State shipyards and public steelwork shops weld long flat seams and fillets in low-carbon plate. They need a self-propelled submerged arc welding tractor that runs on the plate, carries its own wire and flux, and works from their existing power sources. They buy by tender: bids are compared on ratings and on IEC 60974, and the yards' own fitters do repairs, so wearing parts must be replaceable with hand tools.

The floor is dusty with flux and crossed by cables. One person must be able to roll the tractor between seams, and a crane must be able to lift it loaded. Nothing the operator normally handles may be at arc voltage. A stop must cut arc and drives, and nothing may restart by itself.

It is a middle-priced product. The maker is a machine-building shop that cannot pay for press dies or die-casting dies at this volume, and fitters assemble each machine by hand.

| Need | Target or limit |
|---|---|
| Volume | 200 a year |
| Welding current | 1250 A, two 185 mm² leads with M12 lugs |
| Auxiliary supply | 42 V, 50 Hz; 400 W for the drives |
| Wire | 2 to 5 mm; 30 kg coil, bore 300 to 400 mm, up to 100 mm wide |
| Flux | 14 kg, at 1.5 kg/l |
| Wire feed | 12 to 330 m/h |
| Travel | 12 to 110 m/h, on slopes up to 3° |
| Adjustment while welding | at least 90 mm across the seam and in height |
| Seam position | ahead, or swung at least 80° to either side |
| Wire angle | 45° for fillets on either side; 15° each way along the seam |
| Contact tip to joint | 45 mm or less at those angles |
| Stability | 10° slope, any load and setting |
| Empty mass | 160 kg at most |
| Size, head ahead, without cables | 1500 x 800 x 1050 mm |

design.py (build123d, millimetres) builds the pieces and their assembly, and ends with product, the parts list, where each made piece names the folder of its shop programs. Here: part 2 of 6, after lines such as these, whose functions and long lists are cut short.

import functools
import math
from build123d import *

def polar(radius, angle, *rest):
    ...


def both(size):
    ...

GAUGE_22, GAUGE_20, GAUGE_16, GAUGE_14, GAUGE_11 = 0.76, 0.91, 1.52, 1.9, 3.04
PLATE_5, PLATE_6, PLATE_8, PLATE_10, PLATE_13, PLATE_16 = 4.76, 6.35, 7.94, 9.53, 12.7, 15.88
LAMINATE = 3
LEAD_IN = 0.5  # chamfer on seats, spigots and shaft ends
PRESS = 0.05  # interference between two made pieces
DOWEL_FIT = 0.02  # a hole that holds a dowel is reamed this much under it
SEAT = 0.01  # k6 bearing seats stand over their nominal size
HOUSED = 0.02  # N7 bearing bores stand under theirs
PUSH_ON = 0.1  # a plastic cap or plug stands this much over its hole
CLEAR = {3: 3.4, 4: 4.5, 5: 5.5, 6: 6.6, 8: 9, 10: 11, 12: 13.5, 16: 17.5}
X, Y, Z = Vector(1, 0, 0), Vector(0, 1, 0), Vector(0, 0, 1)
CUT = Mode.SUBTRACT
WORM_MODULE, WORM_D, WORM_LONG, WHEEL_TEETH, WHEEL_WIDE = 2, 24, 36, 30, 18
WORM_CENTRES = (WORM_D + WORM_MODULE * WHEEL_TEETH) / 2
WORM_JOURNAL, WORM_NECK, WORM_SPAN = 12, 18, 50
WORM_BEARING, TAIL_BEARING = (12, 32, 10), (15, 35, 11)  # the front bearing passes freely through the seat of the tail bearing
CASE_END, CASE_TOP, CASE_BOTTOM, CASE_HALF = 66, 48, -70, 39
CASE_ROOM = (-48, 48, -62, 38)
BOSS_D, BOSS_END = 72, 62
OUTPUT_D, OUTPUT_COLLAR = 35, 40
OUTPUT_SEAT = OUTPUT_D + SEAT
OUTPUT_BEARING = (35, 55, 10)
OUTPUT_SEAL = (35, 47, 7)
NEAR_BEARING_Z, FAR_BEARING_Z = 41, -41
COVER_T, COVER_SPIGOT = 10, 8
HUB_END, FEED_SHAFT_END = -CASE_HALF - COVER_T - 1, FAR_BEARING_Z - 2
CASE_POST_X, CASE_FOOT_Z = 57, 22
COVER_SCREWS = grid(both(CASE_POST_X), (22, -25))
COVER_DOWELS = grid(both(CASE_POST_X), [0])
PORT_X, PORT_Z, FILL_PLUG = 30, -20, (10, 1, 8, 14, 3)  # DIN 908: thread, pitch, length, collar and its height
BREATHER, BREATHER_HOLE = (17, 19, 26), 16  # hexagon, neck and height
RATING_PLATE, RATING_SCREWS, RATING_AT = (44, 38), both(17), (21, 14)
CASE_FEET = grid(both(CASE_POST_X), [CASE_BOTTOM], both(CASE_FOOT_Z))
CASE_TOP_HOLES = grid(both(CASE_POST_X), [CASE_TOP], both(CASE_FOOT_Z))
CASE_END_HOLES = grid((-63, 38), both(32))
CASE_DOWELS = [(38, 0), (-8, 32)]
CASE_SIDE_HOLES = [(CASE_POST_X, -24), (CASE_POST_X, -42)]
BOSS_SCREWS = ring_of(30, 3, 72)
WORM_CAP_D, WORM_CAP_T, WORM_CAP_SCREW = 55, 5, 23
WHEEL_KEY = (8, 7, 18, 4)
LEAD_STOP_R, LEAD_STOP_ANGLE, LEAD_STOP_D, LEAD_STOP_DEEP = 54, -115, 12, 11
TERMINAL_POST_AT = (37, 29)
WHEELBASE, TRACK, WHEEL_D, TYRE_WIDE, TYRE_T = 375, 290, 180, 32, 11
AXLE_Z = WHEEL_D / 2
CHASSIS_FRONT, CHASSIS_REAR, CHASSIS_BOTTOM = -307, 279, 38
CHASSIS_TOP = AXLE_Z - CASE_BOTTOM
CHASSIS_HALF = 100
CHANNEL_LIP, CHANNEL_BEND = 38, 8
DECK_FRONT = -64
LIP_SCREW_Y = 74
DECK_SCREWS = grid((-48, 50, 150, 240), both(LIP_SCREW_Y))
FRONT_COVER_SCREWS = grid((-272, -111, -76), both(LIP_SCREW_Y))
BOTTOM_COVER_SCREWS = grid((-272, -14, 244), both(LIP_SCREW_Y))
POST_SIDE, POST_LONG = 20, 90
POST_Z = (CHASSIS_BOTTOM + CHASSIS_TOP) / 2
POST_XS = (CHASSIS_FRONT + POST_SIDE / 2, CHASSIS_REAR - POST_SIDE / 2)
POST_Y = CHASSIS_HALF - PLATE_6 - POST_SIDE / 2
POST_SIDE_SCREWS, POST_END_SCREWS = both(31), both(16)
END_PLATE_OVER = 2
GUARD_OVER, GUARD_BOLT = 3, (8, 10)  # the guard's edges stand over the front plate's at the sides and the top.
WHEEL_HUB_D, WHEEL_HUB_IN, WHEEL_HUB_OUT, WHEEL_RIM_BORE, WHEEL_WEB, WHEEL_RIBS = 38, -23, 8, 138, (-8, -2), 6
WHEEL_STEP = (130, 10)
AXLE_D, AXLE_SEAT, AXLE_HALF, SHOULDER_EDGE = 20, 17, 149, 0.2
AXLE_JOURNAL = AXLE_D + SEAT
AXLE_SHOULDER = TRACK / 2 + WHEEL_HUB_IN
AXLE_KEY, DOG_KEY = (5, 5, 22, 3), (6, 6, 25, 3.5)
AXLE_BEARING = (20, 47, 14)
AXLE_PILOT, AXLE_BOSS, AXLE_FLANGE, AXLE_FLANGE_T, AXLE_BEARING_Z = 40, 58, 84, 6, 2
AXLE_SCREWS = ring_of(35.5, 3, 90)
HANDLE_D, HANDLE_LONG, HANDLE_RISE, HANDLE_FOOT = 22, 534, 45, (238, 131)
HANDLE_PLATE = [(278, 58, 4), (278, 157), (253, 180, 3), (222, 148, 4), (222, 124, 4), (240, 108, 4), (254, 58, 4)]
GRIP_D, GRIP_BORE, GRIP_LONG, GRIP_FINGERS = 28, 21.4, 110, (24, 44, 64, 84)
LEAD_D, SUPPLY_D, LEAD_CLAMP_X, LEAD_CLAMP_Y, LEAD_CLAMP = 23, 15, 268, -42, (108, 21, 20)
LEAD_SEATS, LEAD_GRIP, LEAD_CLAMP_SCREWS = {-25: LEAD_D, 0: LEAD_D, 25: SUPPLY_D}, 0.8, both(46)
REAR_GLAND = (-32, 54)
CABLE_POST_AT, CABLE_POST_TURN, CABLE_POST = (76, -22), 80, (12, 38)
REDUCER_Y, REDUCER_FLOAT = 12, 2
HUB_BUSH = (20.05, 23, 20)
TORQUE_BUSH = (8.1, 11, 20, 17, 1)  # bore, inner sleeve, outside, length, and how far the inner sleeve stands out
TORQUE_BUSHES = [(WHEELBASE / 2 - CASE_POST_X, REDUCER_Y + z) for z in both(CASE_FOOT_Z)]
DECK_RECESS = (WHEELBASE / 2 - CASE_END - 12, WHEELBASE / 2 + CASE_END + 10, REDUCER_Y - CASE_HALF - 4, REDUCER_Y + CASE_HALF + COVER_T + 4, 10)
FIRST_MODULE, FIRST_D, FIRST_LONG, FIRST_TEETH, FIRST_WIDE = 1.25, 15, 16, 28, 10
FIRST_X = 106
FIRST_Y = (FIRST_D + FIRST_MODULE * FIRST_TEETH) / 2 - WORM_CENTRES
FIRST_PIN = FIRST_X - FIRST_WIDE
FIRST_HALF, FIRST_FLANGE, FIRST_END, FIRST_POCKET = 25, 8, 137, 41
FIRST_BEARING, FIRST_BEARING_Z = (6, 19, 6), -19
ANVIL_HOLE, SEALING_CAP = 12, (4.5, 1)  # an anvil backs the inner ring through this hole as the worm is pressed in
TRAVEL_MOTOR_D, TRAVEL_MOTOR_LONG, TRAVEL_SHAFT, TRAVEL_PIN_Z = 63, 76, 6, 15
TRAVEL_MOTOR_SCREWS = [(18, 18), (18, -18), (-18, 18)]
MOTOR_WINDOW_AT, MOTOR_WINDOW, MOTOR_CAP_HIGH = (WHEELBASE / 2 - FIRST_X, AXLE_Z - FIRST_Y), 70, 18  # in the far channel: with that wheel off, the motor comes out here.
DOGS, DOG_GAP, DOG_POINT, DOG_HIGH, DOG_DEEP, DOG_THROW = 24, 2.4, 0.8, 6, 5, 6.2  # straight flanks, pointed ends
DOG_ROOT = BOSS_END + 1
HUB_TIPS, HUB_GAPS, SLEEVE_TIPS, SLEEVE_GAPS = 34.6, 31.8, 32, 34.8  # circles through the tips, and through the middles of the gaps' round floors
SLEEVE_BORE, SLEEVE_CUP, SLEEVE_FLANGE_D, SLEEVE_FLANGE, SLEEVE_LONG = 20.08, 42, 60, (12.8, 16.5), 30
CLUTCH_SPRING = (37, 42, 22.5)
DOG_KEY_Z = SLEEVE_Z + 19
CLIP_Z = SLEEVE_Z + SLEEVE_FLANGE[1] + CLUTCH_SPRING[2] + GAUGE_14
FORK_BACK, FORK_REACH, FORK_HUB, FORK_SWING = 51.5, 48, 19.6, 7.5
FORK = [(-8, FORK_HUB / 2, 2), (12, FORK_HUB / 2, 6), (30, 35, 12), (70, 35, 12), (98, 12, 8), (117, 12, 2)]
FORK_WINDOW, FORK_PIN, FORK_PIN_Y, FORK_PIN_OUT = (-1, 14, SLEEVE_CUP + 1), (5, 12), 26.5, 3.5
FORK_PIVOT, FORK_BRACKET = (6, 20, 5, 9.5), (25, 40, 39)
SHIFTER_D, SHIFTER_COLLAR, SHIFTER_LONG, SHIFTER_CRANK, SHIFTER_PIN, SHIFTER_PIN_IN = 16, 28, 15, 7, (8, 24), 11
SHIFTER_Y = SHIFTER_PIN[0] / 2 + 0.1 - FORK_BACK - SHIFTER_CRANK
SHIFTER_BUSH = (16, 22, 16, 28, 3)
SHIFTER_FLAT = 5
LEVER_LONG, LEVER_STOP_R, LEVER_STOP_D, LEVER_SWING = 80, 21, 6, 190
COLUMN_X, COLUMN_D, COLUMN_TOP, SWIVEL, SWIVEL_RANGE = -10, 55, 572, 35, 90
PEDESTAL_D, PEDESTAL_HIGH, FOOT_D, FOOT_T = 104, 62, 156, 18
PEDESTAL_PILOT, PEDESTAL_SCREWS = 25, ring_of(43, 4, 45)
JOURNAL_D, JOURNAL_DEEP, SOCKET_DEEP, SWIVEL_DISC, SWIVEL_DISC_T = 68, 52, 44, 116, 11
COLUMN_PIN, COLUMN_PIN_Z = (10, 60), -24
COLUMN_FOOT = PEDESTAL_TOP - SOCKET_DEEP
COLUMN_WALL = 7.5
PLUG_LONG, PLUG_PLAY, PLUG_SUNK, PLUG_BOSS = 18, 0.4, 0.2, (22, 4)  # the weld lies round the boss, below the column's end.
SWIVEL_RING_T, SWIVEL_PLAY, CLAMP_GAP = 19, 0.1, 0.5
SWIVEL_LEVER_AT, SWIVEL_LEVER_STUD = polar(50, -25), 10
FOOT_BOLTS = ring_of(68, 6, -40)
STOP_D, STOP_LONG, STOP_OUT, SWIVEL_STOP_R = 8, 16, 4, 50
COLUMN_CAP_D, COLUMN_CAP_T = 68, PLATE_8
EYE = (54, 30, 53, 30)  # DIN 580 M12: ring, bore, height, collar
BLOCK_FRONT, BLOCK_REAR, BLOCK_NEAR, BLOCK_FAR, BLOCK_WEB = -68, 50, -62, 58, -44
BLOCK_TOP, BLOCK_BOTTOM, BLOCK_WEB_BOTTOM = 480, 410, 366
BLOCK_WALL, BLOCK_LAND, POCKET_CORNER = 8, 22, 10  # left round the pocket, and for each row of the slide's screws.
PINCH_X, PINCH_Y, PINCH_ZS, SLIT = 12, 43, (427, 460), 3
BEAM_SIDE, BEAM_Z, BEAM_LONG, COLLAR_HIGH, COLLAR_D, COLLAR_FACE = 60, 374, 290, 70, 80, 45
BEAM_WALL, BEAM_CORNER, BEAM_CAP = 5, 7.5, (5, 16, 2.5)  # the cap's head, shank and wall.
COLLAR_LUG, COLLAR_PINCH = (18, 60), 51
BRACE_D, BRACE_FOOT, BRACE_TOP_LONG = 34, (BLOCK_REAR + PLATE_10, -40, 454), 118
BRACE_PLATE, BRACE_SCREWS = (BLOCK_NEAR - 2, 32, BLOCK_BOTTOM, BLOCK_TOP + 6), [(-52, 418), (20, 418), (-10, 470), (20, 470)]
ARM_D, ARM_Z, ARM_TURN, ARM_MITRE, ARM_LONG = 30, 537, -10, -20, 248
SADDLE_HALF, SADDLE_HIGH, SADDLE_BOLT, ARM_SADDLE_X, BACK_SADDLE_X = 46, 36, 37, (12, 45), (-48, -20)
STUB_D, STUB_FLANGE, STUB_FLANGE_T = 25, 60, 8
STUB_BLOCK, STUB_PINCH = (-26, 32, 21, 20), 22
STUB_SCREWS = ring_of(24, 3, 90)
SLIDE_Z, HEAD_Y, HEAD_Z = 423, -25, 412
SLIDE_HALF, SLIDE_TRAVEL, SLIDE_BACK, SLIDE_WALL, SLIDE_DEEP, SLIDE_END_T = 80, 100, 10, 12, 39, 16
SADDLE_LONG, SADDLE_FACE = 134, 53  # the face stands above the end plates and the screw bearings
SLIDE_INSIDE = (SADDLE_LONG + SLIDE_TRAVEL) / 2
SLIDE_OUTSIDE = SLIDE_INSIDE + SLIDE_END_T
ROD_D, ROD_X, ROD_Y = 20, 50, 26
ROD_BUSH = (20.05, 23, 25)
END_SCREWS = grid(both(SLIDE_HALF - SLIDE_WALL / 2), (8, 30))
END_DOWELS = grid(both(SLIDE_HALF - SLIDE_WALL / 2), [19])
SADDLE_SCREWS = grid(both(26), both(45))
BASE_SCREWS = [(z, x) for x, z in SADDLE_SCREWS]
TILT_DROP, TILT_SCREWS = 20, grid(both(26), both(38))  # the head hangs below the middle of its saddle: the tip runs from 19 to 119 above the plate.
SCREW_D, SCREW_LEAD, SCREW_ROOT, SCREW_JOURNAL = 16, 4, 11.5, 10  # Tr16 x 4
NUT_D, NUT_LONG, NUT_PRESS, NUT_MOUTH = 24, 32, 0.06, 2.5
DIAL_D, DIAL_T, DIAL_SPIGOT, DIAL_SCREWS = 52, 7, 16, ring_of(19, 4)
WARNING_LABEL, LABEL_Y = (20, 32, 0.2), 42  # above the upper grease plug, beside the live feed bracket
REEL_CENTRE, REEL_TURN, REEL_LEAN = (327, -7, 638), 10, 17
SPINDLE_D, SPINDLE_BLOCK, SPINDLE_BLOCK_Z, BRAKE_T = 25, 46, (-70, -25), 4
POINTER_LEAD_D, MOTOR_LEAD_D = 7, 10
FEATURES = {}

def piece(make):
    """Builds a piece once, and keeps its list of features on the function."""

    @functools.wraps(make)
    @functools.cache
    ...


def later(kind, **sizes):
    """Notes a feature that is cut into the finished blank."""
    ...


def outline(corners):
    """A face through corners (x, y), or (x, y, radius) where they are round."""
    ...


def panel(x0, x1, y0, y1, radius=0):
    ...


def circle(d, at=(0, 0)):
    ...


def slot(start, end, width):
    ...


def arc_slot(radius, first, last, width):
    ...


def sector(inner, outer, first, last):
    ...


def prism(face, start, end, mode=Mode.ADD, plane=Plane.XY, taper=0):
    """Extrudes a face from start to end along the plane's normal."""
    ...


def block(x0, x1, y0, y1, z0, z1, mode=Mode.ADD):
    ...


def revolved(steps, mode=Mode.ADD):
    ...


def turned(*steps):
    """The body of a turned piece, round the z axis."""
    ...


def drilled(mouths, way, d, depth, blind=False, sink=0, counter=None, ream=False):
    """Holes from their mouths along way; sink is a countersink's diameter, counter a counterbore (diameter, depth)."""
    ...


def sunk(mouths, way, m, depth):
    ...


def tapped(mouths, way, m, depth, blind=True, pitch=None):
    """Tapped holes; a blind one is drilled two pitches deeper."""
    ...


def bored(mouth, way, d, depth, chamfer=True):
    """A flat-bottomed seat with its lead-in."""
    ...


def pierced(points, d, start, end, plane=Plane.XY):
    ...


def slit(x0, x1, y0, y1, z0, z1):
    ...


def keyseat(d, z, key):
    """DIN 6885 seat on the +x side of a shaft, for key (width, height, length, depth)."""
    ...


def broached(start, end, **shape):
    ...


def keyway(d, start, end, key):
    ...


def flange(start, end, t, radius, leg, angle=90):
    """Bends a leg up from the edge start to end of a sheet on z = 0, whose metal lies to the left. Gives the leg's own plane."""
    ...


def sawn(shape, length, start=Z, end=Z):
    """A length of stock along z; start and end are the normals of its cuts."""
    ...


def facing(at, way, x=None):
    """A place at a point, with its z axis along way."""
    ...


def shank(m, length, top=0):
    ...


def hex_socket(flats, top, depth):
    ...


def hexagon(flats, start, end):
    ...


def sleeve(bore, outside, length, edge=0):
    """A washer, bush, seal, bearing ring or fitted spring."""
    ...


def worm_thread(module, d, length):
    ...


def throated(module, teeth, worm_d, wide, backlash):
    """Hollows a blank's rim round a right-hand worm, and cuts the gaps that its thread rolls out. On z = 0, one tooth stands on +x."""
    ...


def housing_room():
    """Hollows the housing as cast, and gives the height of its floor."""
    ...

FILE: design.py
@piece
def make_worm_housing():
    """It stands either way up and holds 0.15 l of fluid grease. The upper port takes the breather, the lower the plug, and either fills it."""
    with BuildPart() as part:
        prism(panel(-CASE_END, CASE_END, CASE_BOTTOM, CASE_TOP), -CASE_HALF, CASE_HALF)
        prism(circle(BOSS_D), CASE_HALF, BOSS_END)
        floor = housing_room()
        bored((0, 0, floor), Z, OUTPUT_BEARING[1] - HOUSED, NEAR_BEARING_Z + OUTPUT_BEARING[2] - floor)
        bored((0, 0, BOSS_END), -Z, OUTPUT_SEAL[1], BOSS_END - NEAR_BEARING_Z - OUTPUT_BEARING[2])
        bored((-CASE_END, -WORM_CENTRES, 0), X, TAIL_BEARING[1] - HOUSED, CASE_END + CASE_ROOM[1])
        # No chamfering tool reaches the front seat: a free step leads its bearing in
        bored((CASE_ROOM[1], -WORM_CENTRES, 0), X, WORM_BEARING[1] + 0.1, WORM_SPAN - CASE_ROOM[1], chamfer=False)
        bored((WORM_SPAN, -WORM_CENTRES, 0), X, WORM_BEARING[1] - HOUSED, WORM_BEARING[2], chamfer=False)
        drilled([(CASE_END, -WORM_CENTRES, 0)], -X, 22, 6)
        tapped([(*p, -CASE_HALF) for p in COVER_SCREWS], Z, 6, 13)
        drilled([(*p, -CASE_HALF) for p in COVER_DOWELS], Z, 5 - DOWEL_FIT, 10, blind=True, ream=True)
        tapped([*CASE_FEET, (TERMINAL_POST_AT[0], CASE_BOTTOM, TERMINAL_POST_AT[1])], Y, 8, 16.5)
        tapped(CASE_TOP_HOLES, -Y, 8, 15)
        for y, way, wall in ((CASE_TOP, -Y, CASE_TOP - CASE_ROOM[3]), (CASE_BOTTOM, Y, CASE_ROOM[2] - CASE_BOTTOM)):
            tapped([(PORT_X, y, PORT_Z)], way, FILL_PLUG[0], wall + 1, blind=False, pitch=FILL_PLUG[1])
        tapped([(-CASE_END, RATING_AT[0], RATING_AT[1] + z) for z in RATING_SCREWS], X, 3, 9)
        tapped([(CASE_END, *p) for p in CASE_END_HOLES], -X, 6, 14)
        drilled([(CASE_END, *p) for p in CASE_DOWELS], -X, 5 - DOWEL_FIT, 10, blind=True, ream=True)
        tapped([(-CASE_END, -WORM_CENTRES, z) for z in both(WORM_CAP_SCREW)], X, 5, 13)
        tapped([(*p, CASE_HALF) for p in CASE_SIDE_HOLES], -Z, 6, 13)
        tapped([(*p, BOSS_END) for p in BOSS_SCREWS], -Z, 4, 9)
        drilled([polar(LEAD_STOP_R, LEAD_STOP_ANGLE, CASE_HALF)], -Z, LEAD_STOP_D + 0.1, LEAD_STOP_DEEP + 1, blind=True, ream=True)
    return part.part


@piece
def make_worm_cover():
    """Two dowels place it, on flange sealant. Its outer seat takes a lip seal round the travel hub, or an end cap over the feed shaft."""
    x0, x1, y0, y1 = CASE_ROOM
    with BuildPart() as part:
        prism(panel(-CASE_END, CASE_END, CASE_BOTTOM + 1, CASE_TOP - 1, 6), -COVER_T, 0)
        prism(circle(2 * y1 - 6), 0, COVER_SPIGOT)
        bored((0, 0, COVER_SPIGOT), -Z, OUTPUT_BEARING[1] - HOUSED, OUTPUT_BEARING[2])
        bored((0, 0, -COVER_T), Z, OUTPUT_SEAL[1], COVER_T + COVER_SPIGOT - OUTPUT_BEARING[2])
        sunk([(*p, -COVER_T) for p in COVER_SCREWS], Z, 6, COVER_T)
        drilled([(*p, 0) for p in COVER_DOWELS], -Z, 5.02, COVER_T, ream=True)
    return part.part


@piece
def make_fill_plug():
    m, _, length, collar, high = FILL_PLUG
    with BuildPart() as part:
        revolved([(0, high), (collar, high, LEAD_IN), (collar, 0), *shank(m, length)])
        hex_socket(m / 2, high, 5)
    return part.part


@piece
def make_breather():
    """Air passes up its neck, past a baffle and a filter, and out under its head."""
    (m, _, length, collar, _), (flats, neck, high) = FILL_PLUG, BREATHER
    with BuildPart() as part:
        hexagon(flats, neck, high)
        revolved([(0, neck), (collar, neck), (collar, 0), *shank(m, length)])
        pierced([(0, 0)], m / 2, -length, neck)
        pierced([(0, neck - 1.5)], 2, -collar, collar, Plane.YZ)
    return part.part


@piece
def make_end_cap():
    _, d, wide = OUTPUT_SEAL
    with BuildPart() as part:
        revolved([(0, 0), (d, 0, LEAD_IN), (d, wide, LEAD_IN), (d - 4, wide), (d - 4, 1.5), (0, 1.5)])
    return part.part


@piece
def make_rating_plate():
    with BuildPart() as part:
        prism(panel(*both(RATING_PLATE[0] / 2), *both(RATING_PLATE[1] / 2), 2), 0, GAUGE_22)
        pierced([(x, 0) for x in RATING_SCREWS], CLEAR[3], 0, GAUGE_22)
    return part.part


@piece
def make_warning_label():
    """Live while welding: handle only with the welding current off."""
    wide, high, t = WARNING_LABEL
    with BuildPart() as part:
        prism(panel(*both(wide / 2), *both(high / 2), 2), 0, t)
    return part.part


@piece
def make_worm_cap():
    deep, d = WORM_SPAN + TAIL_BEARING[2] - CASE_END, TAIL_BEARING[1] - 0.08
    with BuildPart() as part:
        turned((0, WORM_CAP_T), (WORM_CAP_D, WORM_CAP_T, 1), (WORM_CAP_D, 0), (d, 0), (d, deep + 0.05, LEAD_IN), (28, deep + 0.05), (28, -2), (0, -2))
        drilled([(x, 0, WORM_CAP_T) for x in both(WORM_CAP_SCREW)], -Z, CLEAR[5], WORM_CAP_T)
    return part.part


def worm_shaft(end, pin):
    tip, half, back = WORM_D + 2 * WORM_MODULE, WORM_LONG / 2, -WORM_SPAN - TAIL_BEARING[2]
    journal, tail = WORM_JOURNAL + SEAT, TAIL_BEARING[0] + SEAT
    turned((0, back), (tail, back, LEAD_IN), (tail, -WORM_SPAN), (WORM_NECK, -WORM_SPAN), (WORM_NECK, -half), (tip, -half, 2),
           (tip, half, 2), (WORM_NECK, half), (WORM_NECK, WORM_SPAN), (journal, WORM_SPAN), (journal, end, LEAD_IN), (0, end))
    worm_thread(WORM_MODULE, WORM_D, WORM_LONG)
    drilled([(WORM_JOURNAL / 2, 0, pin)], -X, 4, WORM_JOURNAL)


@piece
def make_worm_wheel():
    """A stock wheel, throated for line contact, and ordered with its bore and keyway."""
    rim, half, bore = WORM_MODULE * (WHEEL_TEETH + 3), WHEEL_WIDE / 2, OUTPUT_SEAT - PRESS
    with BuildPart() as part:
        turned((bore, -half, LEAD_IN), (rim, -half), (rim, half), (bore, half, LEAD_IN))
        keyway(OUTPUT_D, -half, half, WHEEL_KEY)
        throated(WORM_MODULE, WHEEL_TEETH, WORM_D, WHEEL_WIDE, 0.15)
    return part.part


@piece
def make_wheel_spacer():
    length = -FAR_BEARING_Z - OUTPUT_BEARING[2] - WHEEL_WIDE / 2 - 0.1
    with BuildPart() as part:
        turned((OUTPUT_D + 0.2, 0, 0.3), (OUTPUT_COLLAR + 1, 0), (OUTPUT_COLLAR + 1, length), (OUTPUT_D + 0.2, length, 0.3))
    return part.part


def output_steps(end):
    """The outside of either output shaft, from its far end to the boss's seal."""
    return [(OUTPUT_SEAT, end, LEAD_IN), (OUTPUT_SEAT, WHEEL_WIDE / 2), (OUTPUT_COLLAR, WHEEL_WIDE / 2), (OUTPUT_COLLAR, NEAR_BEARING_Z), (OUTPUT_SEAT, NEAR_BEARING_Z)]


# ---------------------------------------------------------------- Carriage


def side_channel(hand):
    """x along the carriage, y up for hand 1 and down for hand -1, z inward."""
    low, high = sorted(hand * z for z in (CHASSIS_BOTTOM, CHASSIS_TOP))
    knee = CHANNEL_BEND + PLATE_6
    block(CHASSIS_FRONT, CHASSIS_REAR, low + knee, high - knee, 0, PLATE_6)
    flange((CHASSIS_FRONT, low + knee), (CHASSIS_REAR, low + knee), PLATE_6, CHANNEL_BEND, CHANNEL_LIP - knee)
    flange((CHASSIS_REAR, high - knee), (CHASSIS_FRONT, high - knee), PLATE_6, CHANNEL_BEND, CHANNEL_LIP - knee)
    pierced([(x, hand * AXLE_Z) for x in both(WHEELBASE / 2)], AXLE_PILOT + 0.3, 0, PLATE_6)
    drilled([(x, hand * (POST_Z + z), 0) for x in POST_XS for z in POST_SIDE_SCREWS], Z, CLEAR[8], PLATE_6)
    tapped([(x + u, hand * (AXLE_Z + v), 0) for x in both(WHEELBASE / 2) for u, v in AXLE_SCREWS], Z, 6, PLATE_6, blind=False)
    for screws, m, z, way in ((DECK_SCREWS, 6, CHASSIS_TOP, -Y), (FRONT_COVER_SCREWS, 6, CHASSIS_TOP, -Y), (BOTTOM_COVER_SCREWS, 5, CHASSIS_BOTTOM, Y)):
        tapped([(x, hand * z, CHASSIS_HALF - y) for x, y in screws if y > 0], way * hand, m, PLATE_6, blind=False)


@piece
def make_near_channel():
    with BuildPart() as part:
        side_channel(-1)
    return part.part


@piece
def make_far_channel():
    with BuildPart() as part:
        side_channel(1)
        bored((*MOTOR_WINDOW_AT, 0), Z, MOTOR_WINDOW, PLATE_6)
    return part.part


@piece
def make_motor_cap():
    d, bore = MOTOR_WINDOW + PUSH_ON, MOTOR_WINDOW - 3
    with BuildPart() as part:
        revolved([(0, MOTOR_CAP_HIGH), (d, MOTOR_CAP_HIGH, 1.5), (d, 2), (d + 6, 2), (d + 6, 0), (d, 0), (d, -PLATE_6, LEAD_IN), (bore, -PLATE_6), (bore, MOTOR_CAP_HIGH - 2), (0, MOTOR_CAP_HIGH - 2)])
    return part.part


@piece
def make_corner_post():
    with BuildPart() as part:
        sawn({"type": "rect", "w": POST_SIDE, "h": POST_SIDE}, POST_LONG)
        tapped([(0, POST_SIDE / 2, POST_LONG / 2 + z) for z in POST_SIDE_SCREWS], -Y, 8, POST_SIDE, blind=False)
        tapped([(POST_SIDE / 2, 0, POST_LONG / 2 + z) for z in POST_END_SCREWS], -X, 8, POST_SIDE, blind=False)
    return part.part


def end_plate():
    prism(panel(*both(CHASSIS_HALF + END_PLATE_OVER), CHASSIS_BOTTOM - END_PLATE_OVER, CHASSIS_TOP + END_PLATE_OVER, 3), 0, PLATE_8)
    return [(y, POST_Z + z, PLATE_8) for y in both(POST_Y) for z in POST_END_SCREWS]


@piece
def make_front_plate():
    with BuildPart() as part:
        sunk(end_plate(), -Z, 8, PLATE_8)
        tapped([(y, POST_Z, PLATE_8) for y in both(POST_Y)], -Z, GUARD_BOLT[0], PLATE_8, blind=False)
    return part.part


@piece
def make_front_guard():
    """Laminate on nylon bolts: a torch that is led back over the carriage meets this, and no metal. z up from its lower edge."""
    low = CHASSIS_BOTTOM - END_PLATE_OVER
    with BuildPart() as part:
        sawn({"type": "rect", "w": LAMINATE, "h": 2 * (CHASSIS_HALF + END_PLATE_OVER + GUARD_OVER)}, CHASSIS_TOP + END_PLATE_OVER + GUARD_OVER - low)
        drilled([(-LAMINATE / 2, y, POST_Z - low) for y in both(POST_Y)], X, CLEAR[GUARD_BOLT[0]], LAMINATE)
    return part.part


@piece
def make_rear_plate():
    with BuildPart() as part:
        sunk(end_plate(), -Z, 8, PLATE_8)
        drilled([(SHIFTER_Y, AXLE_Z, PLATE_8)], -Z, SHIFTER_BUSH[1], PLATE_8, ream=True)
        drilled([(SHIFTER_Y, AXLE_Z - LEVER_STOP_R, PLATE_8)], -Z, LEVER_STOP_D - DOWEL_FIT, PLATE_8, ream=True)
        tapped([(*REAR_GLAND, PLATE_8)], -Z, 20, PLATE_8, blind=False, pitch=1.5)
    return part.part


@piece
def make_deck():
    with BuildPart() as part:
        prism(panel(DECK_FRONT, CHASSIS_REAR - 1, -CHASSIS_HALF, CHASSIS_HALF, 4), 0, PLATE_16)
        FEATURES["sheet"] = part.part
        prism(panel(*DECK_RECESS), 0, REDUCER_FLOAT, CUT)
        drilled([(WHEELBASE / 2 - PORT_X, REDUCER_Y - PORT_Z, PLATE_16)], -Z, BREATHER_HOLE, PLATE_16)
        sunk([(*p, PLATE_16) for p in DECK_SCREWS], -Z, 6, PLATE_16)
        drilled([(*p, PLATE_16) for p in TORQUE_BUSHES], -Z, TORQUE_BUSH[2], PLATE_16, ream=True)
        drilled([(COLUMN_X, 0, PLATE_16)], -Z, PEDESTAL_PILOT, PLATE_16, ream=True)
        drilled([(COLUMN_X + x, y, PLATE_16) for x, y in PEDESTAL_SCREWS], -Z, CLEAR[10], PLATE_16)
        tapped([(LEAD_CLAMP_X, LEAD_CLAMP_Y + y, PLATE_16) for y in LEAD_CLAMP_SCREWS], -Z, 8, PLATE_16, blind=False)
        tapped([(*CABLE_POST_AT, PLATE_16)], -Z, 6, PLATE_16, blind=False)
    return part.part


@piece
def make_torque_bush():
    """Rubber is bonded between its two sleeves: stiff across its axis, soft along it."""
    bore, inner, d, length, out = TORQUE_BUSH
    with BuildPart() as part:
        revolved([(bore, 0), (inner, 0), (inner, out), (d + PRESS, out, LEAD_IN), (d + PRESS, length - out, LEAD_IN), (inner, length - out), (inner, length), (bore, length)])
    return part.part


@piece
def make_front_cover():
    with BuildPart() as part:
        prism(panel(CHASSIS_FRONT + 1, DECK_FRONT - 1, *both(CHASSIS_HALF - 2), 3), 0, GAUGE_11)
        pierced(FRONT_COVER_SCREWS, CLEAR[6], 0, GAUGE_11)
    return part.part


@piece
def make_bottom_cover():
    with BuildPart() as part:
        prism(panel(CHASSIS_FRONT + 1, CHASSIS_REAR - 1, *both(LIP_SCREW_Y + 12), 3), 0, GAUGE_14)
        pierced(BOTTOM_COVER_SCREWS, CLEAR[5], 0, GAUGE_14)
    return part.part


@piece
def make_axle_housing():
    seat, top = AXLE_BEARING[1] - HOUSED, AXLE_BEARING_Z + AXLE_BEARING[2]
    with BuildPart() as part:
        turned((33, -6), (AXLE_PILOT, -6, LEAD_IN), (AXLE_PILOT, 0), (AXLE_FLANGE, 0), (AXLE_FLANGE, AXLE_FLANGE_T, 1), (AXLE_BOSS, AXLE_FLANGE_T),
               (AXLE_BOSS, top, 1), (seat, top, LEAD_IN), (seat, AXLE_BEARING_Z), (33, AXLE_BEARING_Z))
        drilled([(*p, AXLE_FLANGE_T) for p in AXLE_SCREWS], -Z, CLEAR[6], AXLE_FLANGE_T)
    return part.part


def axle(groove):
    seat = AXLE_SEAT - 0.03
    turned((0, -AXLE_HALF), (seat, -AXLE_HALF, LEAD_IN), (seat, -AXLE_SHOULDER), (AXLE_JOURNAL, -AXLE_SHOULDER, SHOULDER_EDGE), *groove,
           (AXLE_JOURNAL, AXLE_SHOULDER, SHOULDER_EDGE), (seat, AXLE_SHOULDER), (seat, AXLE_HALF, LEAD_IN), (0, AXLE_HALF))
    for side in (-1, 1):
        keyseat(AXLE_SEAT, side * (AXLE_SHOULDER + AXLE_HALF) / 2, AXLE_KEY)
        tapped([(0, 0, side * AXLE_HALF)], -Z * side, 8, 17)


@piece
def make_front_axle():
    with BuildPart() as part:
        axle([])
    return part.part


@piece
def make_rear_axle():
    with BuildPart() as part:
        axle([(AXLE_JOURNAL, CLIP_Z), (19, CLIP_Z), (19, CLIP_Z + 1.3), (AXLE_JOURNAL, CLIP_Z + 1.3)])  # DIN 471 groove
        keyseat(AXLE_D, DOG_KEY_Z, DOG_KEY)
    return part.part


@piece
def make_axle_spacer():
    length = AXLE_SHOULDER - CHASSIS_HALF - AXLE_BEARING_Z - AXLE_BEARING[2] - 0.1
    with BuildPart() as part:
        turned((AXLE_D + 0.2, 0, 0.3), (28, 0), (28, length), (AXLE_D + 0.2, length, 0.3))
    return part.part

@piece
def make_wheel():
    rim, half, (back, front) = WHEEL_D - 2 * TYRE_T, TYRE_WIDE / 2, WHEEL_WEB
    with BuildPart() as part:
        turned((AXLE_SEAT, WHEEL_HUB_IN, SHOULDER_EDGE), (WHEEL_HUB_D - 2, WHEEL_HUB_IN), (WHEEL_HUB_D, back, 2), (WHEEL_RIM_BORE - 2, back, 2), (WHEEL_RIM_BORE, -half),
               (rim, -half, LEAD_IN), (rim, half, LEAD_IN), (WHEEL_RIM_BORE, half), (WHEEL_RIM_BORE - 1, WHEEL_STEP[1]), WHEEL_STEP, (WHEEL_STEP[0] - 2, front, 2),
               (WHEEL_HUB_D, front, 2), (WHEEL_HUB_D - 2, WHEEL_HUB_OUT), (AXLE_SEAT, WHEEL_HUB_OUT, LEAD_IN))
        for k in range(WHEEL_RIBS):
            half_rib = [(5, front - 1), (5, front), (2.6, front, 2.2), (2, WHEEL_HUB_OUT - 2, 1.5)]
            rib = outline(half_rib + [(-c[0], *c[1:]) for c in half_rib[::-1]])
            prism(rib, WHEEL_HUB_D / 2 - 3, WHEEL_RIM_BORE / 2 + 2, plane=Plane.YZ.rotated((0, 0, k * 360 / WHEEL_RIBS)))
        keyway(AXLE_SEAT, WHEEL_HUB_IN, WHEEL_HUB_OUT, AXLE_KEY)
    return part.part


@piece
def make_tyre():
    half, bore = TYRE_WIDE / 2, WHEEL_D - 2 * TYRE_T + 0.1
    with BuildPart() as part:
        revolved([(bore, -half), (WHEEL_D, -half, 2), (WHEEL_D, half, 2), (bore, half)])
    return part.part


@piece
def make_handle_plate():
    with BuildPart() as part:
        prism(outline(HANDLE_PLATE), 0, PLATE_13)
        prism(Pos(*HANDLE_FOOT) * Rot(0, 0, HANDLE_RISE) * panel(0, HANDLE_LONG, *both(HANDLE_D / 2 + 0.1)), 0, PLATE_13, CUT)  # the tube is welded into this fork
        drilled([(POST_XS[1], POST_Z + z, PLATE_13) for z in POST_SIDE_SCREWS], -Z, CLEAR[8], PLATE_13)
    return part.part


@piece
def make_handle_tube():
    with BuildPart() as part:
        sawn({"type": "tube", "d": HANDLE_D, "wall": 3}, HANDLE_LONG)
    return part.part


@piece
def make_handle_grip():
    """Its finger hollows face -y."""
    with BuildPart() as part:
        revolved([(GRIP_BORE, 0), (GRIP_D + 2, 0, 1), (GRIP_D + 2, 5), (GRIP_D, 8), (GRIP_D, GRIP_LONG - 14), (GRIP_D + 3, GRIP_LONG - 8), (GRIP_D + 3, GRIP_LONG, 3),
                  (0, GRIP_LONG), (0, GRIP_LONG - 4), (GRIP_BORE, GRIP_LONG - 4)])
        pierced([(-GRIP_D / 2 - 17.8, z) for z in GRIP_FINGERS], 40, -GRIP_D, GRIP_D, Plane.YZ)
    return part.part


@piece
def make_cable_post():
    d, high = CABLE_POST
    with BuildPart() as part:
        revolved([(0, high - 5), (d, high - 5), (d, 0), *shank(6, 10)])
        prism(circle(POINTER_LEAD_D + 9, (0, high)), *both(d / 2 + 1), plane=Plane.YZ)
        pierced([(0, high)], POINTER_LEAD_D + 0.4, -d, d, Plane.YZ)
    return part.part


@piece
def make_lead_clamp():
    long, high, thick = LEAD_CLAMP
    with BuildPart() as part:
        prism(panel(*both(long / 2), 0, high), -thick / 2, thick / 2)
        for x, d in LEAD_SEATS.items():
            pierced([(x, high)], d - LEAD_GRIP, -thick / 2, thick / 2)
        drilled([(x, 0, 0) for x in LEAD_CLAMP_SCREWS], Y, CLEAR[8], high)
    return part.part


# ---------------------------------------------------------------- Travel drive and clutch


@piece
def make_travel_worm():
    with BuildPart() as part:
        worm_shaft(FIRST_X + FIRST_WIDE / 2 + 1, FIRST_PIN)
    return part.part


def dogs(gaps, open_to, end, depth, first):
    """Gaps that run from the circle `gaps` to `open_to`, and `depth` in from the face z = end. A vee along each points the teeth."""
    vee, way = DOG_GAP / 2 + DOG_POINT, math.copysign(1, depth)
    later("dogs", count=DOGS, wide=DOG_GAP, gaps=gaps, open_to=open_to, depth=abs(depth), first=first, vee=vee)
    half = [(0, end), (vee, end), (DOG_GAP / 2, end + way * DOG_POINT), (DOG_GAP / 2, end + depth)]
    with BuildPart(mode=Mode.PRIVATE) as gap:
        revolve(Plane.XZ * outline([*half, (0, end + depth)]), Axis.Z)
        prism(outline(half[1:] + [(-y, z) for y, z in half[:0:-1]]), 0, (open_to - gaps) / 2, plane=Plane.YZ)
    add([Rot(0, 0, first + k * 360 / DOGS) * Pos(gaps / 2, 0, 0) * gap.part for k in range(DOGS)], mode=CUT)


@piece
def make_travel_hub():
    end, seat, long = DOG_ROOT + DOG_HIGH, HUB_BUSH[1] - HOUSED, HUB_BUSH[2]
    with BuildPart() as part:
        turned((seat, HUB_END, LEAD_IN), *output_steps(HUB_END), (OUTPUT_SEAT, DOG_ROOT - 0.5), (HUB_TIPS, DOG_ROOT), (HUB_TIPS, end), (seat, end, LEAD_IN),
               (seat, DOG_ROOT - long), (AXLE_D + 1, DOG_ROOT - long), (AXLE_D + 1, HUB_END + long + 1), (seat, HUB_END + long + 1))
        dogs(HUB_GAPS, OUTPUT_D + 0.4, end, -DOG_HIGH, 0)
        keyseat(OUTPUT_D, 0, WHEEL_KEY)
    return part.part


@piece
def make_dog_sleeve():
    """Its cup slides over the teeth of the hub. They drop in within 15 degrees, and their flanks don't push the sleeve out."""
    bore, (near, far) = SLEEVE_BORE, SLEEVE_FLANGE
    with BuildPart() as part:
        turned((bore, DOG_DEEP, LEAD_IN), (SLEEVE_TIPS, DOG_DEEP), (SLEEVE_TIPS, 0), (SLEEVE_CUP, 0, LEAD_IN), (SLEEVE_CUP, near), (SLEEVE_FLANGE_D, near, LEAD_IN),
               (SLEEVE_FLANGE_D, far, LEAD_IN), (OUTPUT_D, far), (OUTPUT_D, SLEEVE_LONG, LEAD_IN), (bore, SLEEVE_LONG, LEAD_IN))
        dogs(SLEEVE_GAPS, SLEEVE_TIPS - 0.6, 0, DOG_DEEP, 180 / DOGS)
        broached(DOG_DEEP, SLEEVE_LONG, type="keyway", w=DOG_KEY[0] + 0.1, to=AXLE_D / 2 + 2.8)
    return part.part


@piece
def make_clutch_fork():
    """It rocks about y. The shifter's pin lifts its tail, and its two pins push the sleeve's flange, one on each side of the axle."""
    front, rear, wide = FORK_WINDOW
    with BuildPart() as part:
        prism(outline(FORK + [(x, -y, r) for x, y, r in FORK[::-1]]), 0, PLATE_10)
        prism(slot((FORK_REACH + front, 0), (FORK_REACH + rear, 0), wide), 0, PLATE_10, CUT)
        drilled([(FORK_REACH, y, PLATE_10) for y in both(FORK_PIN_Y)], -Z, FORK_PIN[0] - DOWEL_FIT, PLATE_10, ream=True)
        drilled([(0, FORK_HUB / 2, PLATE_10 / 2)], -Y, FORK_PIVOT[0] + 0.03, FORK_HUB, ream=True)
    return part.part


FORK_BRACKET_AT = (CASE_POST_X - 4, -(FORK_PIVOT[1] + FORK_BRACKET[1]) / 2, CASE_HALF)


@piece
def make_fork_bracket():
    (wide, high, long), (x, y, z) = FORK_BRACKET, FORK_BRACKET_AT
    with BuildPart() as part:
        sawn({"type": "rect", "w": wide, "h": high}, long)
        drilled([(u - x, v - y, long) for u, v in CASE_SIDE_HOLES], -Z, CLEAR[6], long)
        tapped([(FORK_REACH - x, high / 2, REDUCER_Y + FORK_BACK + PLATE_10 / 2 - z)], -Y, FORK_PIVOT[2], 12)
    return part.part


@piece
def make_spring_seat():
    with BuildPart() as part:
        prism(circle(CLUTCH_SPRING[1] + 2), 0, GAUGE_14)
        pierced([(0, 0)], AXLE_D + 0.3, 0, GAUGE_14)
    return part.part


@piece
def make_first_wheel():
    rim, half, bore = FIRST_MODULE * (FIRST_TEETH + 3), FIRST_WIDE / 2, WORM_JOURNAL + 0.02
    with BuildPart() as part:
        turned((bore, -3 * half, LEAD_IN), (20, -3 * half, LEAD_IN), (20, -half), (rim, -half), (rim, half), (bore, half, LEAD_IN))
        throated(FIRST_MODULE, FIRST_TEETH, FIRST_D, FIRST_WIDE, 0.12)
        drilled([(10, 0, FIRST_PIN - FIRST_X)], -X, 4, 20)
    return part.part


@piece
def make_first_worm():
    tip, half, hub, top = FIRST_D + 2 * FIRST_MODULE, FIRST_LONG / 2, 11.5, FIRST_HALF - 4
    with BuildPart() as part:
        turned((0, FIRST_BEARING_Z), (FIRST_BEARING[0], FIRST_BEARING_Z, 0.3), (FIRST_BEARING[0], FIRST_BEARING_Z + FIRST_BEARING[2]), (9, FIRST_BEARING_Z + FIRST_BEARING[2]),
               (9, -half), (tip, -half, 1.5), (tip, half, 1.5), (hub, half), (hub, top, 0.3), (0, top))
        worm_thread(FIRST_MODULE, FIRST_D, FIRST_LONG)
        drilled([(0, 0, top)], -Z, TRAVEL_SHAFT, 12, blind=True, ream=True)
        drilled([(hub / 2, 0, TRAVEL_PIN_Z)], -X, 2, hub)
    return part.part


@piece
def make_first_case():
    """Its gears lie above the main housing's grease. It is packed for life with 15 g of synthetic worm grease, before the motor goes in."""
    with BuildPart() as part:
        block(CASE_END, CASE_END + FIRST_FLANGE, CASE_BOTTOM, CASE_TOP - 2, -CASE_HALF, CASE_HALF)
        block(CASE_END, FIRST_END, CASE_BOTTOM + 2, FIRST_Y + 26, -FIRST_HALF, FIRST_HALF)
        prism(circle(FIRST_POCKET, (-WORM_CENTRES, 0)), CASE_END, FIRST_X + FIRST_WIDE, CUT, Plane.YZ)
        bored((FIRST_X, FIRST_Y, -FIRST_HALF), Z, FIRST_BEARING[1] - HOUSED, FIRST_HALF - FIRST_BEARING_Z)
        drilled([(FIRST_X, FIRST_Y, FIRST_HALF)], -Z, ANVIL_HOLE, FIRST_HALF + FIRST_BEARING_Z, ream=True)
        drilled([(FIRST_X + x, FIRST_Y + y, FIRST_HALF) for x, y in TRAVEL_MOTOR_SCREWS], -Z, CLEAR[5], 2 * FIRST_HALF)
        drilled([(CASE_END, *p) for p in CASE_END_HOLES], X, CLEAR[6], FIRST_FLANGE)
        drilled([(CASE_END, *p) for p in CASE_DOWELS], X, 5.02, FIRST_FLANGE, ream=True)
    return part.part


@piece
def make_sealing_cap():
    d, (high, wall) = ANVIL_HOLE + PRESS, SEALING_CAP
    with BuildPart() as part:
        revolved([(0, -high), (d, -high, wall), (d, 0), (d - 2 * wall, 0), (d - 2 * wall, wall - high, 0.4), (0, wall - high)])
    return part.part


@piece
def make_travel_motor():
    with BuildPart() as part:
        revolved([(TRAVEL_SHAFT + 0.4, -2), (FIRST_BEARING[1] - 0.05, -2), (FIRST_BEARING[1] - 0.05, 0), (TRAVEL_MOTOR_D, 0, 1), (TRAVEL_MOTOR_D, TRAVEL_MOTOR_LONG, 3),
                  (0, TRAVEL_MOTOR_LONG), (0, TRAVEL_MOTOR_LONG - 6), (TRAVEL_SHAFT + 0.4, TRAVEL_MOTOR_LONG - 6), (TRAVEL_SHAFT + 0.4, 60), (38.6, 60), (38.6, 12), (TRAVEL_SHAFT + 0.4, 12)])
        tapped([(*p, 0) for p in TRAVEL_MOTOR_SCREWS], Z, 5, 12)
    return part.part


@piece
def make_travel_rotor():
    end = TRAVEL_PIN_Z - FIRST_HALF - 5
    with BuildPart() as part:
        revolved([(0, end), (TRAVEL_SHAFT, end, 0.3), (TRAVEL_SHAFT, 12.2), (38, 12.2), (38, 59.8), (TRAVEL_SHAFT, 59.8), (TRAVEL_SHAFT, 68), (0, 68)])
        drilled([(TRAVEL_SHAFT / 2, 0, TRAVEL_PIN_Z - FIRST_HALF)], -X, 2, TRAVEL_SHAFT)
    return part.part


@piece
def make_shifter():
    """z = 0 at the outer face of its bush."""
    d, inside, end = SHIFTER_D - 0.04, -SHIFTER_BUSH[2] - 0.1, PLATE_6 - 0.2
    with BuildPart() as part:
        turned((0, inside - SHIFTER_LONG), (SHIFTER_COLLAR, inside - SHIFTER_LONG, LEAD_IN), (SHIFTER_COLLAR, inside), (d, inside), (d, end + 0.1, LEAD_IN), (0, end + 0.1))
        block(SHIFTER_FLAT, SHIFTER_D, -SHIFTER_D, SHIFTER_D, 0.1, PLATE_6, CUT)
        block(-SHIFTER_D, -SHIFTER_FLAT, -SHIFTER_D, SHIFTER_D, 0.1, PLATE_6, CUT)
        tapped([(0, 0, end + 0.1)], -Z, 6, 13)
        drilled([(SHIFTER_CRANK, 0, inside - SHIFTER_LONG)], Z, SHIFTER_PIN[0] - DOWEL_FIT, SHIFTER_PIN_IN + 0.6, blind=True, ream=True)
    return part.part


@piece
def make_clutch_lever():
    """The stop pin runs round the cut-back half of its hub. Thrown out, it is past centre, and the clutch spring holds it on the pin."""
    stop = math.degrees(math.asin(LEVER_STOP_D / 2 / LEVER_STOP_R))
    with BuildPart() as part:
        prism(circle(2 * LEVER_STOP_R - LEVER_STOP_D - 2), 0, PLATE_6)
        prism(sector(10, LEVER_STOP_R + 5, stop - 90, 270 - LEVER_SWING - stop), 0, PLATE_6)
        prism(slot((20, 0), (LEVER_LONG, 0), 16), 0, PLATE_6)
        prism((circle(SHIFTER_D + 0.2) & panel(*both(SHIFTER_FLAT + 0.1), *both(SHIFTER_D))).face(), 0, PLATE_6, CUT)
    return part.part


@piece
def make_clutch_spring():
    return sleeve(*CLUTCH_SPRING)


# ---------------------------------------------------------------- Column


@piece
def make_pedestal():
    top, floor = PEDESTAL_HIGH, PEDESTAL_HIGH - JOURNAL_DEEP - 2
    with BuildPart() as part:
        turned((0, -5), (PEDESTAL_PILOT - 0.05, -5, LEAD_IN), (PEDESTAL_PILOT - 0.05, 0), (PEDESTAL_D, 0, 1), (PEDESTAL_D, top - FOOT_T), (FOOT_D, top - FOOT_T, 1),
               (FOOT_D, top, LEAD_IN), (JOURNAL_D, top, 1), (JOURNAL_D, floor), (0, floor))
        tapped([(*p, 0) for p in PEDESTAL_SCREWS], Z, 10, 18)
        tapped([(*p, top) for p in FOOT_BOLTS], -Z, 8, FOOT_T, blind=False)
        drilled([(-SWIVEL_STOP_R, 0, top)], -Z, STOP_D - DOWEL_FIT, STOP_LONG - STOP_OUT + 1, blind=True, ream=True)
    return part.part


@piece
def make_swivel_journal():
    d, bore = JOURNAL_D - 0.08, COLUMN_D + 0.1
    with BuildPart() as part:
        turned((0, -JOURNAL_DEEP), (d, -JOURNAL_DEEP, 1), (d, 0), (SWIVEL_DISC, 0, LEAD_IN), (SWIVEL_DISC, SWIVEL_DISC_T, LEAD_IN), (bore, SWIVEL_DISC_T, 1),
               (bore, -SOCKET_DEEP), (0, -SOCKET_DEEP))
        prism(arc_slot(SWIVEL_STOP_R, 180 - SWIVEL_RANGE, 180 + SWIVEL_RANGE, STOP_D + 0.4), 0, STOP_OUT + 0.5, CUT)
        drilled([(JOURNAL_D / 2, 0, COLUMN_PIN_Z)], -X, COLUMN_PIN[0], JOURNAL_D)
    return part.part


def disc_ring(outside, disc, foot, lip, bore, top, bolts):
    """A ring whose lip lies over a disc; z = 0 on the face that the disc lies on."""
    turned((disc + 0.3, foot, LEAD_IN), (outside, foot, LEAD_IN), (outside, top, 1), (bore, top, LEAD_IN), (bore, lip), (disc + 0.3, lip))
    drilled([(*p, top) for p in bolts], -Z, CLEAR[8], top - foot)


@piece
def make_swivel_ring():
    """Bolted hard on the pedestal, it keeps the journal's disc in and leaves it free to turn. Only the lever locks it."""
    lip = SWIVEL_DISC_T + SWIVEL_PLAY
    with BuildPart() as part:
        disc_ring(FOOT_D, SWIVEL_DISC, 0, lip, COLUMN_D + 5, SWIVEL_RING_T, FOOT_BOLTS)
        tapped([(*SWIVEL_LEVER_AT, SWIVEL_RING_T)], -Z, 8, SWIVEL_RING_T - lip, blind=False)
    return part.part


@piece
def make_swivel_lever():
    """Its brass tip presses the disc on the pedestal with 3.5 kN, and a sixth of a turn frees it. The handle lifts off its splines, to be set clear of the column."""
    thread = SWIVEL_LEVER_STUD - 1
    with BuildPart() as part:
        revolved([(0, 13), (18, 13, 2), (18, 0), (8, 0), (8, -thread, 0.6), (6, -thread), (6, -SWIVEL_LEVER_STUD), (0, -SWIVEL_LEVER_STUD)])
        prism(outline([(0, 4), (40, 11), (40, 17), (0, 12)]), -5, 5, plane=Plane.XZ)
        with Locations((42, 0, 14)):
            Sphere(7)
    return part.part


@piece
def make_column():
    """Its outside is ground to h7 from end to end, for the journal's socket and the bores of the clamps that slide on it."""
    with BuildPart() as part:
        sawn({"type": "tube", "d": COLUMN_D, "wall": COLUMN_WALL}, COLUMN_TOP - COLUMN_FOOT)
        drilled([(COLUMN_D / 2, 0, SOCKET_DEEP + COLUMN_PIN_Z)], -X, COLUMN_PIN[0], COLUMN_D)
    return part.part


@piece
def make_column_plug():
    """TIG welded all round into the column's top, it takes the lifting eye."""
    d, (boss, high) = COLUMN_D - 2 * COLUMN_WALL - PLUG_PLAY, PLUG_BOSS
    with BuildPart() as part:
        turned((0, -PLUG_LONG), (d, -PLUG_LONG, 1), (d, -high), (boss, -high), (boss, 0, LEAD_IN), (0, 0))
        tapped([(0, 0, 0)], -Z, 12, PLUG_LONG, blind=False)
    return part.part


@piece
def make_column_cap():
    with BuildPart() as part:
        prism(circle(COLUMN_CAP_D), 0, COLUMN_CAP_T)
        pierced([(0, 0)], CLEAR[12], 0, COLUMN_CAP_T)
    return part.part


@piece
def make_lifting_eye():
    ring, bore, high, collar = EYE
    with BuildPart() as part:
        revolved([(0, 10), (7, 10), (collar, 4.5), (collar, 0), *shank(12, 20.5)])
        with Locations(Location((0, 0, high - ring / 2), (90, 0, 0))):
            Torus((ring + bore) / 4, (ring - bore) / 4)
    return part.part


def pinched(mouths, way, m, near, far, deep):
    """A bolt's way across a slit: clear through the near jaw, tapped in the far one."""
    drilled(mouths, way, CLEAR[m], near)
    tapped([tuple(Vector(p) + way * far) for p in mouths], way, m, deep, blind=False)


@piece
def make_column_block():
    """The cross slide covers the stepped pocket in its front."""
    with BuildPart() as part:
        prism(panel(BLOCK_FRONT, BLOCK_REAR, BLOCK_NEAR, BLOCK_FAR), BLOCK_WEB_BOTTOM, BLOCK_TOP)
        block(BLOCK_WEB, BLOCK_REAR, BLOCK_NEAR, BLOCK_FAR, BLOCK_WEB_BOTTOM, BLOCK_BOTTOM, CUT)
        for low, back in ((BLOCK_WEB_BOTTOM + BLOCK_LAND, BLOCK_WEB), (BLOCK_BOTTOM + BLOCK_WALL, -COLUMN_D / 2)):
            pocket = panel(BLOCK_NEAR + BLOCK_WALL, BLOCK_FAR - BLOCK_WALL, low, BLOCK_TOP - BLOCK_LAND, POCKET_CORNER)
            prism(pocket, BLOCK_FRONT, back - BLOCK_WALL, CUT, Plane.YZ)
        bored((0, 0, BLOCK_TOP), -Z, COLUMN_D + 0.05, BLOCK_TOP - BLOCK_BOTTOM)
        slit(PINCH_X, PINCH_X + SLIT, 18, BLOCK_FAR, BLOCK_BOTTOM, BLOCK_TOP)
        drilled([(BLOCK_REAR, PINCH_Y, z) for z in PINCH_ZS], -X, CLEAR[10], BLOCK_REAR - PINCH_X - SLIT)
        tapped([(PINCH_X, PINCH_Y, z) for z in PINCH_ZS], -X, 10, 20)
        tapped([(BLOCK_FRONT, HEAD_Y + y, SLIDE_Z + z) for z, y in BASE_SCREWS], X, 8, 14)
        tapped([(BLOCK_REAR, *p) for p in BRACE_SCREWS], -X, 8, 15)
    return part.part


@piece
def make_beam_collar():
    (lug, reach), half = COLLAR_LUG, COLLAR_HIGH / 2
    with BuildPart() as part:
        prism(outline([(-COLLAR_D / 2, -COLLAR_D / 2, COLLAR_D / 2 - 1), (COLLAR_FACE, -COLLAR_D / 2, 2), (COLLAR_FACE, COLLAR_D / 2 - 4, 2), (lug, COLLAR_D / 2 - 4, 10),
                       (lug, reach, 3), (-lug, reach, 3), (-lug, COLLAR_D / 2 - 4, 10), (-COLLAR_D / 2, 20, 12)]), -half, half)
        bored((0, 0, half), -Z, COLUMN_D + 0.05, COLLAR_HIGH)
        slit(-SLIT / 2, SLIT / 2, COLUMN_D / 2 - 2, reach, -half, half)
        pinched([(lug, COLLAR_PINCH, z) for z in both(18)], -X, 8, lug - SLIT / 2, lug + SLIT / 2, lug - SLIT / 2)
    return part.part


@piece
def make_beam():
    with BuildPart() as part:
        sawn({"type": "box", "w": BEAM_SIDE, "h": BEAM_SIDE, "wall": BEAM_WALL, "r": BEAM_CORNER}, BEAM_LONG - BEAM_CAP[0])
    return part.part


@piece
def make_beam_cap():
    (head, deep, wall), half, corner = BEAM_CAP, BEAM_SIDE / 2 - BEAM_WALL + PUSH_ON / 2, BEAM_CORNER - BEAM_WALL + PUSH_ON / 2
    with BuildPart() as part:
        prism(panel(*both(BEAM_SIDE / 2), *both(BEAM_SIDE / 2), BEAM_CORNER), 0, head)
        prism(panel(*both(half), *both(half), corner), -deep, 0)
        chamfer([*edges().group_by(Axis.Z)[0], *edges().group_by(Axis.Z)[-1]], 1)
        prism(panel(*both(half - wall), *both(half - wall), 1), -deep, 0, CUT)
    return part.part


@piece
def make_brace_plate():
    with BuildPart() as part:
        prism(panel(*BRACE_PLATE, 4), 0, PLATE_10)
        pierced(BRACE_SCREWS, CLEAR[8], 0, PLATE_10)
        pierced([BRACE_FOOT[1:]], 10, 0, PLATE_10)  # vent
    return part.part


SPINDLE = Pos(REEL_CENTRE) * Rot(0, 0, REEL_TURN) * facing((0, 0, 0), (0, *polar(1, REEL_LEAN)), -X)
BRACE_KNEE = (SPINDLE * Pos(SPINDLE_BLOCK / 2 + BRACE_TOP_LONG, 0, sum(SPINDLE_BLOCK_Z) / 2)).position
BRACE_WAY, BRACE_TOP_WAY = (BRACE_KNEE - Vector(BRACE_FOOT)).normalized(), Vector(polar(1, REEL_TURN))
BRACE_MITRE = (BRACE_WAY + BRACE_TOP_WAY).normalized()
BRACE = Plane(BRACE_FOOT, x_dir=BRACE_WAY.cross(X).cross(BRACE_WAY), z_dir=BRACE_WAY)
BRACE_TOP = Plane(BRACE_KNEE, x_dir=BRACE_TOP_WAY.cross(BRACE_WAY).cross(BRACE_TOP_WAY), z_dir=BRACE_TOP_WAY)


def seen_from(plane, way):
    return Vector(way.dot(plane.x_dir), way.dot(plane.y_dir), way.dot(plane.z_dir))


@piece
def make_brace():
    with BuildPart() as part:
        sawn({"type": "tube", "d": BRACE_D, "wall": 4}, (BRACE_KNEE - Vector(BRACE_FOOT)).length, seen_from(BRACE, X), seen_from(BRACE, BRACE_MITRE))
    return part.part


@piece
def make_brace_top():
    with BuildPart() as part:
        sawn({"type": "tube", "d": BRACE_D, "wall": 4}, BRACE_TOP_LONG, seen_from(BRACE_TOP, BRACE_MITRE))
    return part.part


def column_saddle(x0, x1):
    prism(panel(x0, x1, -SADDLE_HALF, SADDLE_HALF, 3), -SADDLE_HIGH / 2, SADDLE_HIGH / 2)
    pierced([(0, 0)], COLUMN_D, -SADDLE_HIGH / 2, SADDLE_HIGH / 2)
    drilled([(x0, y, 0) for y in both(SADDLE_BOLT)], X, CLEAR[8], x1 - x0)


@piece
def make_arm_saddle():
    with BuildPart() as part:
        column_saddle(*ARM_SADDLE_X)
    return part.part


@piece
def make_back_saddle():
    with BuildPart() as part:
        column_saddle(*BACK_SADDLE_X)
    return part.part


@piece
def make_box_arm():
    with BuildPart() as part:
        sawn({"type": "tube", "d": ARM_D, "wall": 3}, ARM_LONG, Z.rotate(Axis.Y, -ARM_MITRE))
        drilled([(0, -ARM_D / 2, ARM_LONG / 2)], Y, 4, 4)  # vent
    return part.part


@piece
def make_stub_block():
    x0, x1, half, high = STUB_BLOCK
    with BuildPart() as part:
        prism(panel(x0, x1, -half, half, 2), -high, high)
        bored((0, 0, high), -Z, STUB_D + 0.05, 2 * high)
        slit(STUB_D / 2 - 1, x1, -SLIT / 2, SLIT / 2, -high, high)
        pinched([(STUB_PINCH, -half, 0)], Y, 8, half - SLIT / 2, half + SLIT / 2, half - SLIT / 2)
    return part.part


@piece
def make_box_stub():
    deep = -2 * STUB_BLOCK[3]
    with BuildPart() as part:
        turned((0, deep), (STUB_D, deep, 1), (STUB_D, 0), (STUB_FLANGE, 0, LEAD_IN), (STUB_FLANGE, STUB_FLANGE_T, LEAD_IN), (0, STUB_FLANGE_T))
        tapped([(*p, STUB_FLANGE_T) for p in STUB_SCREWS], -Z, 5, STUB_FLANGE_T, blind=False)
    return part.part


# ---------------------------------------------------------------- Slides


@piece
def make_slide_base():
    """Its ends are milled square and to length: they set the screw's end float and, with their dowels, the line of the rods."""
    inner = SLIDE_HALF - SLIDE_WALL
    corners = [(-SLIDE_HALF, 0), (SLIDE_HALF, 0), (SLIDE_HALF, SLIDE_DEEP), (inner, SLIDE_DEEP), (inner, SLIDE_BACK), (-inner, SLIDE_BACK), (-inner, SLIDE_DEEP), (-SLIDE_HALF, SLIDE_DEEP)]
    with BuildPart() as part:
        sawn({"type": "polygon", "outline": corners}, 2 * SLIDE_INSIDE)
        sunk([(x, SLIDE_BACK, SLIDE_INSIDE + z) for x, z in BASE_SCREWS], -Y, 8, SLIDE_BACK)
        for z, way in ((0, Z), (2 * SLIDE_INSIDE, -Z)):
            tapped([(*p, z) for p in END_SCREWS], way, 6, 16)
            drilled([(*p, z) for p in END_DOWELS], way, 5 - DOWEL_FIT, 10, blind=True, ream=True)
    return part.part


@piece
def make_slide_end():
    with BuildPart() as part:
        half = [(SLIDE_HALF, 0, 2), (SLIDE_HALF, SLIDE_DEEP + 1, 2), (DIAL_D / 4, ROD_Y + DIAL_D / 2, 20)]
        prism(outline(half + [(-x, y, r) for x, y, r in half[::-1]]), 0, SLIDE_END_T)
        drilled([(x, ROD_Y, SLIDE_END_T) for x in both(ROD_X)], -Z, ROD_D + 0.03, SLIDE_END_T, ream=True)
        drilled([(0, ROD_Y, SLIDE_END_T)], -Z, DIAL_SPIGOT, SLIDE_END_T, ream=True)
        drilled([(*p, SLIDE_END_T) for p in END_SCREWS], -Z, CLEAR[6], SLIDE_END_T)
        drilled([(*p, SLIDE_END_T) for p in END_DOWELS], -Z, 5.02, SLIDE_END_T, ream=True)
        tapped([(x, ROD_Y + y, SLIDE_END_T) for x, y in DIAL_SCREWS], -Z, 5, SLIDE_END_T, blind=False)
    return part.part

@piece
def make_slide_rod():
    length = 2 * SLIDE_OUTSIDE
    with BuildPart() as part:
        turned((0, 0), (ROD_D, 0, 1), (ROD_D, length, 1), (0, length))
        for z, way in ((0, Z), (length, -Z)):
            tapped([(0, 0, z)], way, 6, 13)
    return part.part


@piece
def make_slide_saddle():
    half = SADDLE_LONG / 2
    with BuildPart() as part:
        prism(panel(*both(SLIDE_HALF - SLIDE_WALL - 1), SLIDE_BACK + 1, SADDLE_FACE, 2), -half, half)
        drilled([(x, ROD_Y, -half) for x in both(ROD_X)], Z, ROD_BUSH[1], SADDLE_LONG, ream=True)
        drilled([(0, ROD_Y, -half)], Z, SCREW_D + 2, SADDLE_LONG)
        bored((0, ROD_Y, -half), Z, NUT_D, NUT_LONG)
        tapped([(x, SADDLE_FACE, z) for x, z in SADDLE_SCREWS] + [(x, SADDLE_FACE, z - TILT_DROP) for x, z in TILT_SCREWS], -Y, 8, 16)
    return part.part
